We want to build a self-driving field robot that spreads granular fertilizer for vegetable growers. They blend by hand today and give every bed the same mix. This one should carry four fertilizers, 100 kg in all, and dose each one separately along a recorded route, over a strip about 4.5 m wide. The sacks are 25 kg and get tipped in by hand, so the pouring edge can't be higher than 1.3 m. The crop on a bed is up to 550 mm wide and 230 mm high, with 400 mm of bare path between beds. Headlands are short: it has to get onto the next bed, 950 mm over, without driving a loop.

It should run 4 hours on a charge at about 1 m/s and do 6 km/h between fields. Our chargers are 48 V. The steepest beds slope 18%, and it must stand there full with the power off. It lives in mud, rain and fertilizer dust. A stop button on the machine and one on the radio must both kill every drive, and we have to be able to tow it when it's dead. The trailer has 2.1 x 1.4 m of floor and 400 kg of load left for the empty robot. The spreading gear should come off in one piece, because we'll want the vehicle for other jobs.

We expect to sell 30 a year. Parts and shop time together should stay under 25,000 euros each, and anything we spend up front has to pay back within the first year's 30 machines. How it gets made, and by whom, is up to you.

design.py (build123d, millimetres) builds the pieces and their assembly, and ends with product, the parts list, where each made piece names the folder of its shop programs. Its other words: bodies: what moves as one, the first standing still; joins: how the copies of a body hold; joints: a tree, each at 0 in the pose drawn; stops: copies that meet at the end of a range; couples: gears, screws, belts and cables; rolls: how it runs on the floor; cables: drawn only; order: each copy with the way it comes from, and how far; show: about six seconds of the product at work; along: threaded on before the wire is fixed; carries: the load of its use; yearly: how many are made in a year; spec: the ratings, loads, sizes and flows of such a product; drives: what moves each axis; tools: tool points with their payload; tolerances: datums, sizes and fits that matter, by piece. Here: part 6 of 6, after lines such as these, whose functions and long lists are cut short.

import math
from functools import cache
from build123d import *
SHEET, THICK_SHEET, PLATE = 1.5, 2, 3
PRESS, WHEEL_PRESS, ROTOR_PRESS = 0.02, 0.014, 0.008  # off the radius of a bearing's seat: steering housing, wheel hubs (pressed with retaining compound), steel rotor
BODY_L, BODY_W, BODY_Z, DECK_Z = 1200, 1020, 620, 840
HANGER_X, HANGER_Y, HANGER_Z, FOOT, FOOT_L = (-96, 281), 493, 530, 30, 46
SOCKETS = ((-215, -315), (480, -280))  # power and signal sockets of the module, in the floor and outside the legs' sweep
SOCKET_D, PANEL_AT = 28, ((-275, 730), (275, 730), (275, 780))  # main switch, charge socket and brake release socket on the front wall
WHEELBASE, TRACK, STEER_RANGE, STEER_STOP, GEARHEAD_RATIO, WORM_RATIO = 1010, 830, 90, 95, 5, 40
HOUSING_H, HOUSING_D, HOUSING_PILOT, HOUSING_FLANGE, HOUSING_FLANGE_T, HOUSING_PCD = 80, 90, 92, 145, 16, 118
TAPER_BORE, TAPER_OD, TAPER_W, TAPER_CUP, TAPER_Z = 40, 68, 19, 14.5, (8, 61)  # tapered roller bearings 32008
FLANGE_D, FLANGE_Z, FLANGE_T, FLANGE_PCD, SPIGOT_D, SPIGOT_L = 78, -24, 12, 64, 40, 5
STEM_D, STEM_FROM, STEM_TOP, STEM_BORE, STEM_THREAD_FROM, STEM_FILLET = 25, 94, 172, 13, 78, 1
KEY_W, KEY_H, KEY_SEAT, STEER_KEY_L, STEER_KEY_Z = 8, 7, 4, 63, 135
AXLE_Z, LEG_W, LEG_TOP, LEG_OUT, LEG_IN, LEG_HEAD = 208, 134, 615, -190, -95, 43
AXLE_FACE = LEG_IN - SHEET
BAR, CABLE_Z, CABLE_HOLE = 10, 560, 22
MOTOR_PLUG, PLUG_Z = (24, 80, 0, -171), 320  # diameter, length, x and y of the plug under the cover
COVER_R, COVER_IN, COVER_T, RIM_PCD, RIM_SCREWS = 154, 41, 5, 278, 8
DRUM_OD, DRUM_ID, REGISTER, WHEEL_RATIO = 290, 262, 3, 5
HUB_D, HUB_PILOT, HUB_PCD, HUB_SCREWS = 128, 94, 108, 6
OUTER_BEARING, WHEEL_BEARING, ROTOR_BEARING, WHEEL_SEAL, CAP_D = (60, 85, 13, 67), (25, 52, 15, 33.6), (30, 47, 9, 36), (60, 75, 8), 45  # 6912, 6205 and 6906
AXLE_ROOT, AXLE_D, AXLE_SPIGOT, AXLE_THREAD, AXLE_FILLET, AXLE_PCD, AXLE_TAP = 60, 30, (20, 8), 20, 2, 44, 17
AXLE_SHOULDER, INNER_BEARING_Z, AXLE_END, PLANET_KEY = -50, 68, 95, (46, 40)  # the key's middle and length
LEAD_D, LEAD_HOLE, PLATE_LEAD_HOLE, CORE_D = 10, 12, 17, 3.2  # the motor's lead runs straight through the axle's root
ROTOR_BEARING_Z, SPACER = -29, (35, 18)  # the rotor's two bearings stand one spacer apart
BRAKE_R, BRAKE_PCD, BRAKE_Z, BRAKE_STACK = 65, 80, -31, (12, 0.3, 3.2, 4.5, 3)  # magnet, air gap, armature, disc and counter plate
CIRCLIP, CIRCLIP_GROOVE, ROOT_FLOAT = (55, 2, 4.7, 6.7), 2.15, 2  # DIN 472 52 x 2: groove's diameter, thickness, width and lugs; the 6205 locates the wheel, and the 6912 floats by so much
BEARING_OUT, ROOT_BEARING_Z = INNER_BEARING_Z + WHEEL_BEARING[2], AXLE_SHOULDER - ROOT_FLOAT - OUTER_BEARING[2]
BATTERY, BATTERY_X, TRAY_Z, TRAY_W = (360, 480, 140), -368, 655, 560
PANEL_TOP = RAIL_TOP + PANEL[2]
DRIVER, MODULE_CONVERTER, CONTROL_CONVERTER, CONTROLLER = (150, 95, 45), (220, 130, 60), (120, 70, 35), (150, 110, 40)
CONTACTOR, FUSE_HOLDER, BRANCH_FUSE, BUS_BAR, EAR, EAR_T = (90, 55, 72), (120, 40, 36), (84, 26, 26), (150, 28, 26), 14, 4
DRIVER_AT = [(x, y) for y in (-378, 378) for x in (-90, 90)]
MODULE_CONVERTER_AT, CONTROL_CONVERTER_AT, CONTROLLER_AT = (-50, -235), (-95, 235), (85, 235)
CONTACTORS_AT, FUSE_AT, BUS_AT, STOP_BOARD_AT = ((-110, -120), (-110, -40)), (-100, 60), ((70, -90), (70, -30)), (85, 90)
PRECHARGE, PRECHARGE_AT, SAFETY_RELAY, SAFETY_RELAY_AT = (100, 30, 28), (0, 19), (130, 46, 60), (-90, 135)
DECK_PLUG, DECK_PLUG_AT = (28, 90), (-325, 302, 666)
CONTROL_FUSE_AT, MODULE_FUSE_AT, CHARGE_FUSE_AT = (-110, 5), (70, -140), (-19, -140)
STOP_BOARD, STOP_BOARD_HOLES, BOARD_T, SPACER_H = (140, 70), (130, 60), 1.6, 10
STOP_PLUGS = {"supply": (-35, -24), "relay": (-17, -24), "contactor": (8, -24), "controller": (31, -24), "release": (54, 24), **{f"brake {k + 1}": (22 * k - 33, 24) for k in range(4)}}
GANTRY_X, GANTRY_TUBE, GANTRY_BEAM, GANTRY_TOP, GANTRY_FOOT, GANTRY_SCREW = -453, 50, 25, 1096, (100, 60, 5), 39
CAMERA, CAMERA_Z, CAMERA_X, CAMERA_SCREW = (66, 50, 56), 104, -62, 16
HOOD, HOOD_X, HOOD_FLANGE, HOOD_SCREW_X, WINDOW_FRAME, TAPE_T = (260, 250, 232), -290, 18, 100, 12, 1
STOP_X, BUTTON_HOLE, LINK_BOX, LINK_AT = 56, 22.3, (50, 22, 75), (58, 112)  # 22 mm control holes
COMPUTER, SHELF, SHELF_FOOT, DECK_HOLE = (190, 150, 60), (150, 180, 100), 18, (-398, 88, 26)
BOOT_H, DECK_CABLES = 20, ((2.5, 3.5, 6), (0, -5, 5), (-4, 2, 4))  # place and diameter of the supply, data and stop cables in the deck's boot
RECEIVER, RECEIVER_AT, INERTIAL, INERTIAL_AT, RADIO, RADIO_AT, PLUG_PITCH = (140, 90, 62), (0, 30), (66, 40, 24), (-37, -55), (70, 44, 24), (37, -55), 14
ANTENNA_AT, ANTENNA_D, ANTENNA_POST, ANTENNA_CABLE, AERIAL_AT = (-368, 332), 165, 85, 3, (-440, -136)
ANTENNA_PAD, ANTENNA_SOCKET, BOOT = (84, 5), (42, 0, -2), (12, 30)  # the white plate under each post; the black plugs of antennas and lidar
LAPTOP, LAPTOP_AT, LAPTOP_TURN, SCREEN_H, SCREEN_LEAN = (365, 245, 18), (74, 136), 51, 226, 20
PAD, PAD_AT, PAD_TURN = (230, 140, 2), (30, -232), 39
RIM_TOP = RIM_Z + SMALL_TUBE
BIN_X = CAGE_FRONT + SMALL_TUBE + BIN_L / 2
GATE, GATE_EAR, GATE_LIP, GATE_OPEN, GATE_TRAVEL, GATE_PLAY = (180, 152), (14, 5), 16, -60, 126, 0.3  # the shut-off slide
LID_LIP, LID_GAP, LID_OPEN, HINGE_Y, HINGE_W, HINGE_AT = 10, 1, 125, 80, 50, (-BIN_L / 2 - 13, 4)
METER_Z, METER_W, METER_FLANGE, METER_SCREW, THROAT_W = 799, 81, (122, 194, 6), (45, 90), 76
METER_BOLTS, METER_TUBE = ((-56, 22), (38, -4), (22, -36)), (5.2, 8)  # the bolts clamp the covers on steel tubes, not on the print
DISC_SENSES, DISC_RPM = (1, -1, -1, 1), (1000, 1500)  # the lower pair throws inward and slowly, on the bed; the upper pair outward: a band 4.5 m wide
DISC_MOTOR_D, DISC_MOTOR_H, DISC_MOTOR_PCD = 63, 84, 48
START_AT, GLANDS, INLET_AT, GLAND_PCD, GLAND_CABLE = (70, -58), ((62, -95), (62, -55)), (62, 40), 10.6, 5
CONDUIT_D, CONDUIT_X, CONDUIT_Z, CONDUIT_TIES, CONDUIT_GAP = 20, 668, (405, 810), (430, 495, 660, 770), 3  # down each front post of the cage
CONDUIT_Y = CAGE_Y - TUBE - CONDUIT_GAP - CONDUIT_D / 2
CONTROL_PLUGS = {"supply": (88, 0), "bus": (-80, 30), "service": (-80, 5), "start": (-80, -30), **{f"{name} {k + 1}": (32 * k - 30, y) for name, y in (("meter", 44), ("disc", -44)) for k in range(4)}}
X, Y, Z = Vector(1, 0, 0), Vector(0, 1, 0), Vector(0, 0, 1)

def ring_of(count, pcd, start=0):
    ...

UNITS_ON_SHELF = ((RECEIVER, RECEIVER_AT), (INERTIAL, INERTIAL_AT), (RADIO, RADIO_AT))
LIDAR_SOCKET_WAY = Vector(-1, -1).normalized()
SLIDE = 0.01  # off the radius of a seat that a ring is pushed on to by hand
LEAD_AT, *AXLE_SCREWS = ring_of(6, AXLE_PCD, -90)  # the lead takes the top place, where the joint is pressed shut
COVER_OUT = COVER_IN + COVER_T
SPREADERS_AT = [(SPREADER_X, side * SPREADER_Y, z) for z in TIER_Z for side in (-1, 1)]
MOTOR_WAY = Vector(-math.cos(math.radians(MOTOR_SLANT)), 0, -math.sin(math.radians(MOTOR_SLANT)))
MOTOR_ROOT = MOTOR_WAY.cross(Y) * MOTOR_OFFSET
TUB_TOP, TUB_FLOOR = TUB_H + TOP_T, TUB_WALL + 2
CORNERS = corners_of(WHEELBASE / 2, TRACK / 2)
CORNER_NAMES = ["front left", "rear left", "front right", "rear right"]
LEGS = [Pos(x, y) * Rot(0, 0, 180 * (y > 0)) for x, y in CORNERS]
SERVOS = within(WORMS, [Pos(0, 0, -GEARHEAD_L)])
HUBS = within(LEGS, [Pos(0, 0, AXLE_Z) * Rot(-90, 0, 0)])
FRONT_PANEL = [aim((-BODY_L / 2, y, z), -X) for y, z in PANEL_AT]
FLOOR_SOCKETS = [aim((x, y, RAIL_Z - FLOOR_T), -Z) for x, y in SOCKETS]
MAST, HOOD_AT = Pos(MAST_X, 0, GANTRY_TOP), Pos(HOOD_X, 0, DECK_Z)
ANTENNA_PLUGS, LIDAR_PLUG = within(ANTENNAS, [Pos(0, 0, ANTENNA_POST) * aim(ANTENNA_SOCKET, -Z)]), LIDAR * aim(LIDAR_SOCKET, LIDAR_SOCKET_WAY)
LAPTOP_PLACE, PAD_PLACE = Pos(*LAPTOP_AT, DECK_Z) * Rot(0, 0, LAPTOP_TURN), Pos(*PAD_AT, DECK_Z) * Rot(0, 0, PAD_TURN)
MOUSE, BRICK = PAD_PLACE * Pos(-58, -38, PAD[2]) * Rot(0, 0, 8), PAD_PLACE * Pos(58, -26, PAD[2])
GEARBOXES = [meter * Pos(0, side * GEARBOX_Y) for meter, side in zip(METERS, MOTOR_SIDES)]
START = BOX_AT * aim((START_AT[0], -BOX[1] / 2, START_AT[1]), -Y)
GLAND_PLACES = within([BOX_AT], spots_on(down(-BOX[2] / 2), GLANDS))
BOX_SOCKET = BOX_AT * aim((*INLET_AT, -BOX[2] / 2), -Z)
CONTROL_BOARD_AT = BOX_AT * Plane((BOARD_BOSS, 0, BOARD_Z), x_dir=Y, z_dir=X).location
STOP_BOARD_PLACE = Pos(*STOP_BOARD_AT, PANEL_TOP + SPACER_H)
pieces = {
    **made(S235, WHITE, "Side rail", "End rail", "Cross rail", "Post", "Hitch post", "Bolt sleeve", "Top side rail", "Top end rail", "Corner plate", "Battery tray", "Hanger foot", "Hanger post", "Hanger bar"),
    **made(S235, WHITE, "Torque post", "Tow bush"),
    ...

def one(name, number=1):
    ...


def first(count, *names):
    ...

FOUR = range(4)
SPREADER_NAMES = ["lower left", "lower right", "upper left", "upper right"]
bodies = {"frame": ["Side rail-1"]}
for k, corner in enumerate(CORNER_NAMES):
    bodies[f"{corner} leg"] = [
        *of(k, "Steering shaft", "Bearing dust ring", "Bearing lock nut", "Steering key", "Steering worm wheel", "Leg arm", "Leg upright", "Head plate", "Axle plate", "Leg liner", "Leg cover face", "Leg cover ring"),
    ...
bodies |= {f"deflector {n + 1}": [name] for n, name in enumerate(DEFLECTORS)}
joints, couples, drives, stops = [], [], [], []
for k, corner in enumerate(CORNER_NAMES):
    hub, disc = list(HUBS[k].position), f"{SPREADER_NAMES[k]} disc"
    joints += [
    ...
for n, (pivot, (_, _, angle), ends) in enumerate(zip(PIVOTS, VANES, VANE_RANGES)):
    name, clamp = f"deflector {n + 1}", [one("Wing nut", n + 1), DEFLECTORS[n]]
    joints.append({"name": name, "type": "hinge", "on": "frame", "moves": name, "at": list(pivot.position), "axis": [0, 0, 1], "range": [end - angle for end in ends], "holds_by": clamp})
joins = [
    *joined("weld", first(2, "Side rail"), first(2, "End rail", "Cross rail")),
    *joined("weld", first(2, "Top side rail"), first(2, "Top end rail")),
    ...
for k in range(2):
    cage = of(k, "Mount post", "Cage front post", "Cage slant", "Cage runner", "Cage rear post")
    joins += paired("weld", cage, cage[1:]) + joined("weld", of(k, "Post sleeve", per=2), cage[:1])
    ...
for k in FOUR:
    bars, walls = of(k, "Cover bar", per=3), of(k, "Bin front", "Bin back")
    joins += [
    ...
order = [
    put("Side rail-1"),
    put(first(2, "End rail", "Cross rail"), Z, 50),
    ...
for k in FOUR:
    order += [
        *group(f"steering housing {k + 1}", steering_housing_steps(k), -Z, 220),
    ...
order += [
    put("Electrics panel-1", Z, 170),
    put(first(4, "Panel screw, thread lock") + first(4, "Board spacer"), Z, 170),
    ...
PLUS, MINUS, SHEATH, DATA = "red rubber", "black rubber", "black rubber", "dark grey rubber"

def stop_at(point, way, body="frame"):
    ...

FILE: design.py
def lead(d, finish, *corners, body="frame", handover=0):
    """A cable along straight runs with round bends; its first corners, up to handover, ride on the body named."""
    points = [Vector(p) for p in corners]
    runs = [b - a for a, b in zip(points, points[1:])]
    cuts = [0, *(3.8 * d * math.tan(math.radians(a.get_angle(b)) / 2) for a, b in zip(runs, runs[1:])), 0]
    through = []
    for n, run in enumerate(runs):
        ends = [(n, points[n] + run.normalized() * cuts[n]), (n + 1, points[n + 1] - run.normalized() * cuts[n + 1])]
        if run.length < cuts[n] + cuts[n + 1] + 2:
            ends = [(n, points[n] + run * (cuts[n] / (cuts[n] + cuts[n + 1])))]
        through += [stop_at(at, run, body if m < handover else "frame") for m, at in ends]
    return {"d": d, "finish": finish, "through": through}


def slack(d, finish, first_way, *points, last_way):
    """A cable that lies or hangs in a free curve."""
    points = [Vector(p) for p in points]
    ways = [(b - a).normalized() + (c - b).normalized() for a, b, c in zip(points, points[1:], points[2:])]
    return {"d": d, "finish": finish, "through": [stop_at(at, Vector(way)) for at, way in zip(points, (first_way, *ways, last_way))]}


def socket(size, at, number, z=PANEL_TOP):
    return Vector(at[0] + (number - 2) * (size[0] - 2 * EAR) / 5, at[1] + 10 - size[1] / 2, z + size[2])


def post(size, at, number, studs):
    return Vector(at[0] + (number - (studs - 1) / 2) * (size[0] - 2 * EAR) / studs, at[1], PANEL_TOP + size[2])


def over(a, b, level, *via):
    """Up from one terminal, across at this height, and down to the other."""
    return [a, (a.X, a.Y, level), *[(x, y, level) for x, y in via], (b.X, b.Y, level), b]


def on(place, *points):
    return [(place * Pos(Vector(p))).position for p in points]


def row(size, at, z=PANEL_TOP):
    return [socket(size, at, n, z) for n in range(5)]

# Rails
#   48 V, 150 A: battery, main fuse, main switch, two contactors in series, fuse block and minus bar (25 mm2); from there each two-axis driver through its own 60 A fuse (10 mm2).
#     The first contactor charges the drivers' capacitors through the 10 ohm resistor (5 A). Only their bleeders, under 3 W, hang on it, as the drivers' logic runs on 24 V and the module converter is off:
#     the bus comes within 0.7 V of the battery. At 90% of the battery's voltage the controller closes the second contactor across the resistor, and then enables the converter.
#   48 V, 25 A, charging: socket, 30 A charge fuse, and from there through main switch and main fuse to the battery (4 mm2); with the switch off the socket is dead.
#   24 V, 12 A, control converter, fed ahead of the contactors through a 10 A fuse: controller, the drivers' logic, safety relay, stop board and the deck's supply cable.
#     That feeds the computer with receiver, inertial unit and radio, and the interface box with lidar, camera and laptop, whose Ethernet links its switch joins.
#   24 V, 62 A, module converter, fed from the fuse block through a 40 A fuse: control board (10 mm2), which gives 5 V to the encoders. All eight motors at their peak take 60 A.
# Loads
#   Hub motors (26 A rated, 47 A peak; three 4 mm2 phases, Hall lines and the brake's pair in one lead) and steering servos (18 A peak; encoder cable): the corner's driver, on CAN from the controller.
#   Emergency stop: both NC contacts of the button, each in series with one of the radio's, go to the two channels of the safety relay. It won't reset while a contactor's mirror contact shows a weld.
#     The relay feeds the first contactor's coil and the stop board's outputs: so a stop opens both contactors, which cuts all sixteen drives, and closes the brakes.
#   Brakes (0.83 A each) and the second contactor's coil (0.33 A): outputs of the stop board, which the controller switches. Each brake's pair leaves the motor's lead at the driver's plug.
#     To tow a dead robot, 24 V from outside on the release socket, through a lead with a hold-to-run button, opens the four brakes by way of diodes alone.
#   Meter motors (2.3 A, held to 5.8 A) and disc motors (3.2 A, held to 9.1 A), each with its encoder in one cable (1 mm2 motor cores), and the start button: the control board, on the same CAN line.
#     Every bridge reverses. When the board senses its supply fall it shorts the disc motors, on the charge of its capacitors, and the discs lose nine tenths of their 37 J in half a second.
#   The service lead from that board to the laptop is a USB serial lead, with its 3.3 V converter in the plug.
plus_bar, minus_bar = ([post(BUS_BAR, at, n, 7) for n in range(7)] for at in BUS_AT)
contactor, main_contactor = ([post(CONTACTOR, at, n, 3) for n in range(3)] for at in CONTACTORS_AT)
fuse, precharge = ([post(size, at, n, 2) for n in range(2)] for size, at in ((FUSE_HOLDER, FUSE_AT), (PRECHARGE, PRECHARGE_AT)))
relay = [post(SAFETY_RELAY, SAFETY_RELAY_AT, n, 5) for n in range(5)]
terminal, switch_y = Vector(BATTERY_X + BATTERY[0] / 2 - 11, 0, TRAY_Z + THICK_SHEET + BATTERY[2] + 7), PANEL_AT[0][0]
control_fuse, module_fuse, charge_fuse = ([post(BRANCH_FUSE, at, n, 2) for n in range(2)] for at in (CONTROL_FUSE_AT, MODULE_FUSE_AT, CHARGE_FUSE_AT))
charge_socket, release_socket = on(FRONT_PANEL[1], (0, 0, -30))[0], on(FRONT_PANEL[2], (0, 0, -20))[0]
drivers = [row(DRIVER, at) for at in DRIVER_AT]
module_supply, control_supply, controller = row(MODULE_CONVERTER, MODULE_CONVERTER_AT), row(CONTROL_CONVERTER, CONTROL_CONVERTER_AT), row(CONTROLLER, CONTROLLER_AT)
stop_plug = {name: on(STOP_BOARD_PLACE, (*at, BOARD_T))[0] for name, at in STOP_PLUGS.items()}
power_socket, signal_socket = [on(place, (0, 0, -20))[0] for place in FLOOR_SOCKETS]
computer, receiver = row(COMPUTER, (HOOD_X, 0), DECK_Z), row(RECEIVER, (HOOD_X + RECEIVER_AT[0], RECEIVER_AT[1]), DECK_Z + SHELF[2])
inertial, radio = (on(HOOD_AT, *[(at[0] + PLUG_PITCH * x, at[1], SHELF[2] + size[2]) for x in plugs]) for (size, at), plugs in zip(UNITS_ON_SHELF[1:], ((-0.5, 0.5), (-1, 0, 1))))
link = Vector(HOOD_X + LINK_AT[0], -HOOD[1] / 2, DECK_Z + LINK_AT[1])
link_top, link_glands = link + (0, -LINK_BOX[1] / 2, LINK_BOX[2] / 2), [link + (x, -LINK_BOX[1] / 2, -LINK_BOX[2] / 2 - 8) for x in (-11, 11)]

cables = [
    lead(11, PLUS, terminal + Y * 60, (fuse[0].X, 60, terminal.Z), fuse[0]),
    lead(11, MINUS, terminal + Y * 10, (-130, 10, terminal.Z), (minus_bar[0].X, minus_bar[0].Y, terminal.Z), minus_bar[0]),
    lead(11, PLUS, fuse[1], (fuse[1].X, 60, 780), (-172, -10, 780), (-172, switch_y + 7, 780), (-380, switch_y + 7, 728), (-550, switch_y + 7, 728)),
    lead(11, PLUS, (-550, switch_y - 7, 728), (-380, switch_y - 7, 728), (contactor[0].X, switch_y - 7, 806), (contactor[0].X, contactor[0].Y, 806), contactor[0]),
    lead(11, PLUS, *over(contactor[2], main_contactor[0], 806)),
    lead(11, PLUS, *over(main_contactor[2], plus_bar[0], 806)),
    lead(3, PLUS, *over(main_contactor[0] + Y * 4, precharge[0], 778)),
    lead(3, PLUS, *over(main_contactor[2] + Y * 4, precharge[1], 778)),
    lead(5, PLUS, *over(contactor[0] - Y * 4, charge_fuse[0], 786)),
    *[
        lead(5, finish, charge_socket + Z * z, charge_socket + (20, 0, z), (-510, 250, 730 + z), (-170, 250, 730 + z), (-170, 180, 766 + z), (lane, 180, 766 + z), (lane, end.Y + 40, 766 + z), (end.X, end.Y, 766 + z), end)
        for finish, z, lane, end in ((PLUS, 4, -12, charge_fuse[1]), (MINUS, -4, -18, minus_bar[0] - X * 4))
    ],
    lead(5, SHEATH, release_socket, release_socket + X * 20, (-500, 288, 780), (-190, 288, 780), (stop_plug["release"].X, 200, 780), (stop_plug["release"].X, stop_plug["release"].Y, 780), stop_plug["release"]),
    lead(4, DATA, *over(controller[2], module_supply[4], 800)),
    *[lead(4, SHEATH, *over(control_supply[k + 1] + X * 6, drivers[k][3] + X * 7, 796 + 5 * (k // 2))) for k in FOUR],
    lead(6, PLUS, *over(plus_bar[5], module_fuse[0], 750)),
    lead(6, PLUS, *over(module_fuse[1], module_supply[0] - X * 4, 772)),
    lead(6, MINUS, *over(minus_bar[5], module_supply[0] + X * 4, 779)),
    lead(4, PLUS, *over(contactor[0] + Y * 4, control_fuse[0], 792)),
    lead(4, PLUS, *over(control_fuse[1], control_supply[0] - X * 3, 755)),
    lead(4, MINUS, *over(minus_bar[6], control_supply[0] + X * 3, 762)),
    lead(14, SHEATH, *over(module_supply[1], power_socket, 806)),
    lead(5, SHEATH, *over(control_supply[1], controller[0], 755)),
    lead(5, SHEATH, *over(control_supply[2], stop_plug["supply"], 762)),
    lead(5, DATA, *over(controller[1], stop_plug["controller"], 755)),
    lead(4, SHEATH, *over(stop_plug["contactor"], main_contactor[1], 797)),
    lead(4, SHEATH, *over(control_supply[4], relay[4], 770)),
    lead(5, SHEATH, *over(relay[3], stop_plug["relay"], 775)),
    lead(5, SHEATH, *over(relay[2], contactor[1], 790)),
    lead(4, SHEATH, *over(relay[1], main_contactor[1] + Y * 4, 784)),
    lead(5, DATA, *over(controller[4], drivers[3][4] + X * 3, 762)),
    *[lead(5, DATA, *over(drivers[a][4] - X * 3, drivers[b][4] + X * 3, 758 + 6 * n)) for n, (a, b) in enumerate(((3, 2), (2, 0), (0, 1)))],
    lead(5, DATA, *over(drivers[1][4] - X * 3, signal_socket, 762, (190, SOCKETS[1][1]))),
]
for k, corner in enumerate(CORNER_NAMES):
    leg, driver, axis = {"body": f"{corner} leg"}, drivers[k], Vector(*CORNERS[k], 829)
    motor_at, lead_z = MOTOR_PLUG[2:], AXLE_Z - LEAD_AT[1]
    motor_tail = on(LEGS[k], (0, AXLE_SHOULDER - 2, lead_z), (*motor_at, lead_z), (*motor_at, PLUG_Z))
    motor = on(LEGS[k], (*motor_at, PLUG_Z + MOTOR_PLUG[1]), (*motor_at, CABLE_Z), (0, 0, CABLE_Z), (0, 0, axis.Z))
    for x, d, finish, y, z, end in (*[(x, CORE_D, "orange rubber", -1.5, -3.5, -BRAKE_R - 2) for x in (-CORE_D, 0, CORE_D)], (0, 2, SHEATH, 2.5, -1, -BRAKE_R + 15)):
        core = on(HUBS[k], (x, LEAD_AT[1] + y, AXLE_SHOULDER - 2), (x, LEAD_AT[1] + y, BRAKE_Z + z), (x, end, BRAKE_Z + z))
        cables.append(lead(d, finish, *core, **leg, handover=len(core)))
    cables += [
        lead(7.5, PLUS, *over(plus_bar[k + 1], driver[0] - X * 4, 770 + 2 * k)),
        lead(7.5, MINUS, *over(minus_bar[k + 1], driver[0] + X * 4, 784 + 2 * k)),
        lead(LEAD_D, "orange rubber", *motor_tail, **leg, handover=len(motor_tail)),
        lead(LEAD_D, "orange rubber", *motor, (driver[1].X, driver[1].Y, axis.Z), driver[1], **leg, handover=3),
        lead(4.5, SHEATH, *over(driver[1] + X * 8, stop_plug[f"brake {k + 1}"], 810)),
    ]
    for d, finish, z, reach, end in ((6.5, "orange rubber", -100, 64, driver[2]), (5, DATA, -130, 42, driver[3])):
        outboard = math.copysign(1, axis.X * axis.Y)
        start, bend = on(SERVOS[k], (9 * outboard, 34.5, z), (reach * outboard, 34.5, z))
        cables.append(lead(d, finish, start, bend, (end.X, end.Y, bend.Z), end))


def deck_plug(n, end):
    return Vector(DECK_PLUG_AT) + (end * DECK_PLUG[1] / 2, 7 * (n - 1), 0)


def through_deck(n, level):
    """From the deck's plug, round a loop beside the battery that lets the deck be lifted, and up through the boot to this level."""
    x, y, start, lane = DECK_HOLE[0] + DECK_CABLES[n][0], DECK_HOLE[1] + DECK_CABLES[n][1], deck_plug(n, -1), 252 + 8 * n
    return [start, (-470, start.Y, start.Z), (-470, lane, 790), (-165 + 7 * n, lane, 790), (-165 + 7 * n, y, 813), (x, y, 813), (x, y, level)]


# Through the deck, and under the hood
for n, (finish, start) in enumerate(((SHEATH, control_supply[3]), (DATA, controller[3]), (SHEATH, relay[0]))):
    end = deck_plug(n, 1)
    cables.append(lead(DECK_CABLES[n][2], finish, start, (start.X, start.Y, 772), (-190, end.Y, 772), (-225, end.Y, end.Z), end))
for n, (finish, end) in enumerate(((SHEATH, computer[0]), (DATA, computer[1]))):
    way = through_deck(n, 925)
    cables.append(lead(DECK_CABLES[n][2], finish, *way, (way[-1][0], -6 - 34 * n, 925), (end.X, end.Y, 925), end))
cables += [
    lead(DECK_CABLES[2][2], SHEATH, *through_deck(2, 1040), (HOOD_X + STOP_X - 10.5, 3, 1040)),
    lead(4, SHEATH, radio[2], (radio[2].X, radio[2].Y, 1040), (HOOD_X + STOP_X, -10.5, 1040)),
    lead(4, SHEATH, computer[0] - Y * 4, (computer[0].X, computer[0].Y - 4, 918), (-396, computer[0].Y - 4, 918), (-396, -104, 946), (link.X, -104, 946), link + (0, 0, -6)),
    lead(4, DATA, computer[4], (computer[4].X, computer[4].Y, 918), (-184, computer[4].Y, 918), (-184, -100, 954), (link.X + 6, -100, 954), link + (6, 0, 2)),
    slack(4, SHEATH, Z, computer[3], (-235, -50, 922), (-195, -10, 930), (-178, 40, 975), (-185, 25, 1030), (-195, -28, 1046), (-245, -36, 1046), receiver[2] + (6, -5, 26), receiver[2], last_way=-Z),
    lead(4, SHEATH, computer[2], (computer[2].X, computer[2].Y, 917), (-385, computer[2].Y - 12, 917), (-385, inertial[0].Y, 985), (inertial[0].X, inertial[0].Y, 985), inertial[0]),
    lead(4, SHEATH, *over(receiver[1], radio[0], 1020)),
    lead(3, SHEATH, link + (-5, 0, -2), link + (-5, 20, -2), link + (-5, 20, 30), radio[1] + Z * 18, radio[1]),
    lead(3, SHEATH, link + (0, 0, 6), link + (0, 15, 6), link + (0, 15, 66), receiver[3] + Z * 16, receiver[3]),
]

# On the deck
lidar_plug, left_antenna, right_antenna = (on(place, (0, 0, BOOT[1]))[0] for place in (LIDAR_PLUG, *ANTENNA_PLUGS))
camera_plug = on(MAST, (CAMERA_X - CAMERA[0] / 2, 0, CAMERA_Z - CAMERA[2] / 2 - 10))[0]
hank = [(-150 - 22 * math.cos(a), -200 - 22 * math.sin(a), DECK_Z + 13 - 1.1 * n) for n, a in enumerate(k * math.pi / 2 for k in range(10))]
spare_turns = [(GANTRY_X + 18 * math.sin(a), -140 - 1.5 * n, GANTRY_TOP + 21 - 18 * math.cos(a)) for n, a in enumerate(k * math.pi / 2 for k in range(1, 13))]
laptop_ports = on(LAPTOP_PLACE, (-LAPTOP[0] / 2, -30, 9), (-LAPTOP[0] / 2, -70, 9), (LAPTOP[0] / 2, -150, 9))
leftward, backward = -X.rotate(Axis.Z, LAPTOP_TURN), Y.rotate(Axis.Z, PAD_TURN)
brick_ports = on(BRICK, (-42, 23, 14), (25, 23, 14))
cables += [
    slack(5, SHEATH, LIDAR_SOCKET_WAY, lidar_plug, (-520, -83, 1275), (-505, -98, 1200), (-450, -118, 1140), (-385, -134, 1090), (-290, -138, 1040), link_top + (-6, 0, 18), link_top, last_way=-Z),
    slack(4, SHEATH, -Z, camera_plug, (-515, -20, 1130), (-490, -95, 1108), (GANTRY_X - 8, -134, GANTRY_TOP + 4), *spare_turns, (-428, -157, GANTRY_TOP + 4), (-402, -150, 1085), (-372, -133, 1056), (-300, -131, 1025), link_top + (-18, 4, 12), link_top + (-14, 4, 0), last_way=-Z),
    slack(4, SHEATH, -Z, left_antenna, (-315, -314, 864), (-285, -268, 846), (-247, -207, 848), (-226, -150, 874), link_glands[1], last_way=Z),
    slack(ANTENNA_CABLE, SHEATH, -Z, right_antenna, (-314, 311, 862), (-280, 255, 844), (-245, 195, 875), (link.X, 160, link.Z - 14), *[(link.X, y, link.Z) for y in (137, 124, 113)], (link.X, 88, 975), (-240, 60, 1016), receiver[4] + (2, 14, 18), receiver[4] + (2, 2, 0), last_way=-Z),
    slack(3, SHEATH, (1, -1, 0), (AERIAL_AT[0] + 11, AERIAL_AT[1] - 10, DECK_Z + 8), (-385, -160, 850), (-320, -158, 850), (-258, -142, 872), link_glands[0], last_way=Z),
    slack(4, SHEATH, X, link + (LINK_BOX[0] / 2, -11, -24), (-178, -150, 895), *hank, (-90, -205, 844), (-30, -185, 848), brick_ports[0] + backward * 28, brick_ports[0], last_way=-backward),
    slack(4, SHEATH, backward, brick_ports[1], (45, -150, 852), (-15, -130, 845), (-48, -80, 845), laptop_ports[0] + leftward * 22, laptop_ports[0], last_way=-leftward),
    slack(4, DATA, X, link + (LINK_BOX[0] / 2, -11, -10), (-165, -140, 905), (-125, -150, 854), (-70, -145, 845), (-20, -105, 851), laptop_ports[1], last_way=-leftward),
]

# To the module, and on it
board_plug = {name: on(CONTROL_BOARD_AT, (*at, BOARD_T + 2))[0] for name, at in CONTROL_PLUGS.items()}
box_socket, box_socket_back = on(BOX_SOCKET, (0, 0, 24), (0, 0, -20))
start_back = on(START, (0, 0, -30))[0]


def from_box(plug, gland, n, lane):
    """From a plug on the board through a gland, round the loop beside the box and up to the lane under the rear rim."""
    x, y = ring_of(5, GLAND_PCD)[n]
    mouth = on(GLAND_PLACES[gland], (x, y, 0))[0]
    rise, low, height = Vector(950 + 6 * (n % 3), -436 - 6 * (n // 3 + 2 * gland), 0), 630 - 6 * gland + y, plug.Z + 22 * (plug.Z < 760)
    inside = [plug, (mouth.X + 8, plug.Y, height), (mouth.X, mouth.Y, 722)]
    loop = [Vector(mouth.X, mouth.Y) * (1 - share) + rise * share + Z * (low + lift) for share, lift in ((0, 30), (0.24, 0), (0.66, 0), (1, 48))]
    return [*inside, *loop, rise + Z * lane[1], (lane[0], -400, lane[1])]


cables += [
    slack(20, SHEATH, (0.3, -1, -0.25), (SOCKETS[0][0] + 5, SOCKETS[0][1] - 18, 633), (-170, -428, 592), (HANGER_X[0], -462, 567), (90, -462, 560), (195, -420, 565), (HANGER_X[1], -318, 567), (400, -240, 578), (620, -218, 604), (740, -222, 612), (870, -238, 596), (975, -241, 596), box_socket, last_way=Z),
    *[lead(6, finish, box_socket_back + Y * y, box_socket_back + (0, y, 30), (1029, board_plug["supply"].Y, 775 + y), board_plug["supply"] + Z * y) for finish, y in ((PLUS, 4), (MINUS, -4))],
    lead(4, SHEATH, start_back, (start_back.X, board_plug["start"].Y, start_back.Z), (1012, board_plug["start"].Y, board_plug["start"].Z), board_plug["start"]),
    lead(GLAND_CABLE, DATA, *from_box(board_plug["bus"], 1, 4, (937, 822)), (937, -300, 822), (694, -300, 822), (694, -300, 590), (590, -300, 590), (SOCKETS[1][0], SOCKETS[1][1], 590), (*SOCKETS[1], 620)),
    lead(GLAND_CABLE, SHEATH, *from_box(board_plug["service"], 0, 4, (930.5, 817))[:-1], (930.5, -312, 817), (625, -312, 817), (625, -312, 852), (545, -375, 845), (545, -435, 845), (585, -435, 860), (585, 60, 845), (480, 290, 845), laptop_ports[2] - leftward * 45, laptop_ports[2]),
]
for k in FOUR:
    gearbox_plug = GEARBOXES[k].position + MOTOR_ROOT - MOTOR_WAY * 34
    lane, disc_lane, disc_plug = (930.5, 842 - 5.5 * k), (937, 843 - 5.2 * k), Vector(SPREADERS_AT[k]) + (-DISC_MOTOR_D / 2 - 6, 0, TUB_TOP + DISC_MOTOR_H - 14)
    run = from_box(board_plug[f"meter {k + 1}"], 0, k, lane)
    cables.append(lead(GLAND_CABLE, PLUS, *(run + [(lane[0], gearbox_plug.Y, 842)] if k else run[:-2] + [(950, -436, 700), (966, gearbox_plug.Y, 842), (lane[0], gearbox_plug.Y, 842)]), gearbox_plug))
    y = math.copysign(CONDUIT_Y - 6 * (k // 2), disc_plug.Y)
    drop = [(CONDUIT_X, y, disc_lane[1]), (CONDUIT_X, y, 376), (765, y * 0.8, 385)] if k < 2 else [(795, y, disc_lane[1]), (795, y, 590), (800, y * 0.7, 585)]
    cables.append(lead(GLAND_CABLE, SHEATH, *from_box(board_plug[f"disc {k + 1}"], 1, k, disc_lane), (disc_lane[0], y, disc_lane[1]), *drop, disc_plug + (-28, math.copysign(24, y), 0), disc_plug))

product = {
    "name": "Agricultural field fertilizing robot",
    "yearly": 30,
    "pieces": pieces,
    "bodies": bodies,
    "joins": joins,
    "joints": joints,
    "stops": stops,
    "couples": couples,
    "drives": drives,
    "tools": [{"on": "Seat plate-1", "at": [BIN_X, 0, RIM_TOP + PLATE], "payload_kg": 100}],
    "rolls": {"along": [-1, 0, 0], "wheels": [[f"{corner} wheel", one("Tyre", k + 1)] for k, corner in enumerate(CORNER_NAMES)]},
    "cables": cables,
    "order": order,
    "show": [
        {"move": {"lid 1": LID_OPEN, "lid 2": LID_OPEN, "gate 1": GATE_TRAVEL, "gate 2": GATE_TRAVEL}, "seconds": 0.8},
        {"move": {"lid 1": 0, "lid 2": 0, "gate 1": 0, "gate 2": 0}, "seconds": 0.7},
        {"move": {"roll": 700, **{f"meter {k + 1}": 540 for k in FOUR}, **{f"{name} disc": 2160 * DISC_SENSES[k] * DISC_RPM[k // 2] / max(DISC_RPM) for k, name in enumerate(SPREADER_NAMES)}}, "seconds": 2.5, "steady": True},
        {"move": {f"{corner} steering": math.copysign(50, -x * y) for corner, (x, y) in zip(CORNER_NAMES, CORNERS)}, "seconds": 0.8},
        {"move": {f"{corner} steering": STEER_RANGE for corner in CORNER_NAMES}, "seconds": 1.4},
        {"move": {f"{corner} steering": -STEER_RANGE for corner in CORNER_NAMES}, "seconds": 2},
        {"move": {f"{corner} steering": 0 for corner in CORNER_NAMES}, "seconds": 1},
    ],
    "tolerances": {
        "Steering housing": {
            "general": "ISO 2768-mK",
            "datums": [[HOUSING_FLANGE / 2 - 5, 0, HOUSING_FLANGE_T], [HOUSING_PILOT / 2 - 0.02, 0, HOUSING_FLANGE_T + 5]],
            "features": [{"at": [TAPER_OD / 2 - PRESS, 0, z + TAPER_W / 2], "size": "JS6"} for z in TAPER_Z],
        },
        "Steering shaft": {
            "general": "ISO 2768-mK",
            "datums": [[FLANGE_D / 2 - 1, 0, FLANGE_Z], [TAPER_BORE / 2 - SLIDE, 0, TAPER_Z[0] + 5]],
            "features": [{"at": [d / 2 - SLIDE, 0, z], "size": "js6"} for d, z in ((TAPER_BORE, TAPER_Z[0] + 9), (STEM_D, STEER_KEY_Z))],
        },
        "Axle": {
            "general": "ISO 2768-mK",
            "datums": [[AXLE_ROOT / 2 - 3, 0, AXLE_FACE], [AXLE_ROOT / 2 - SLIDE, 0, AXLE_SHOULDER - 6]],
            "features": [{"at": [d / 2 - SLIDE, 0, z], "size": "js6"} for d, z in ((AXLE_ROOT, AXLE_SHOULDER - 6), (AXLE_D, 0), (WHEEL_BEARING[0], INNER_BEARING_Z + 6))],
        },
        "Outer hub": {
            "general": "ISO 2768-mK",
            "datums": [[0, HUB_D / 2 - 2, -COVER_OUT], [HUB_PILOT / 2 - 0.02, 0, -COVER_IN - 3]],
            "features": [{"at": [OUTER_BEARING[1] / 2 - WHEEL_PRESS, 0, AXLE_SHOULDER - 6], "size": "JS6"}, {"at": [HUB_PILOT / 2 - 0.02, 0, -COVER_IN - 3], "size": "js7"}],
        },
        "Inner hub": {
            "general": "ISO 2768-mK",
            "datums": [[0, HUB_D / 2 - 2, COVER_OUT], [HUB_PILOT / 2 - 0.02, 0, COVER_IN]],
            "features": [{"at": [WHEEL_BEARING[1] / 2 - WHEEL_PRESS, 0, INNER_BEARING_Z + 6], "size": "JS6"}, {"at": [HUB_PILOT / 2 - 0.02, 0, COVER_IN], "size": "js7"}]
            + [{"at": [r, 0, z], "place": 0.05} for r, z in ((CAP_D / 2 + 1, BEARING_OUT), (CIRCLIP[0] / 2 - 0.5, INNER_BEARING_Z - CIRCLIP_GROOVE))],
        },
        "Wheel cover": {
            "general": "ISO 2768-mK",
            "datums": [[COVER_R - 5, 0, COVER_IN], [DRUM_ID / 2 - 0.03, 0, COVER_IN - 1]],
            "features": [{"at": [DRUM_ID / 2 - 0.03, 0, COVER_IN - 1], "size": "js7"}, {"at": [HUB_PILOT / 2, 0, COVER_IN + 2], "size": "H7"}],
        },
        "Wheel drum": {"general": "ISO 2768-mK", "datums": [[DRUM_OD / 2 - 2, 10, COVER_IN], [DRUM_ID / 2, 0, 0]], "features": [{"at": [DRUM_ID / 2, 0, 0], "size": "H7"}]},
        "Rotor spacer": {"general": "ISO 2768-mK", "datums": [[SPACER[0] / 2 - 1, 0, 0]], "features": [{"at": [SPACER[0] / 2 - 1, 0, SPACER[1]], "place": 0.02}]},
        "Meter tube": {"general": "ISO 2768-mK", "datums": [[sum(METER_TUBE) / 4, 0, -METER_W / 2]], "features": [{"at": [sum(METER_TUBE) / 4, 0, METER_W / 2], "place": 0.1}]},
    },
    "carries": [{"on": first(4, "Bin floor"), "newtons": 980}],
    "spec": {"grams": 300000, "volts": 48, "watts": 1250, "run_hours": 4, "use": "vehicle, outdoor"},
}
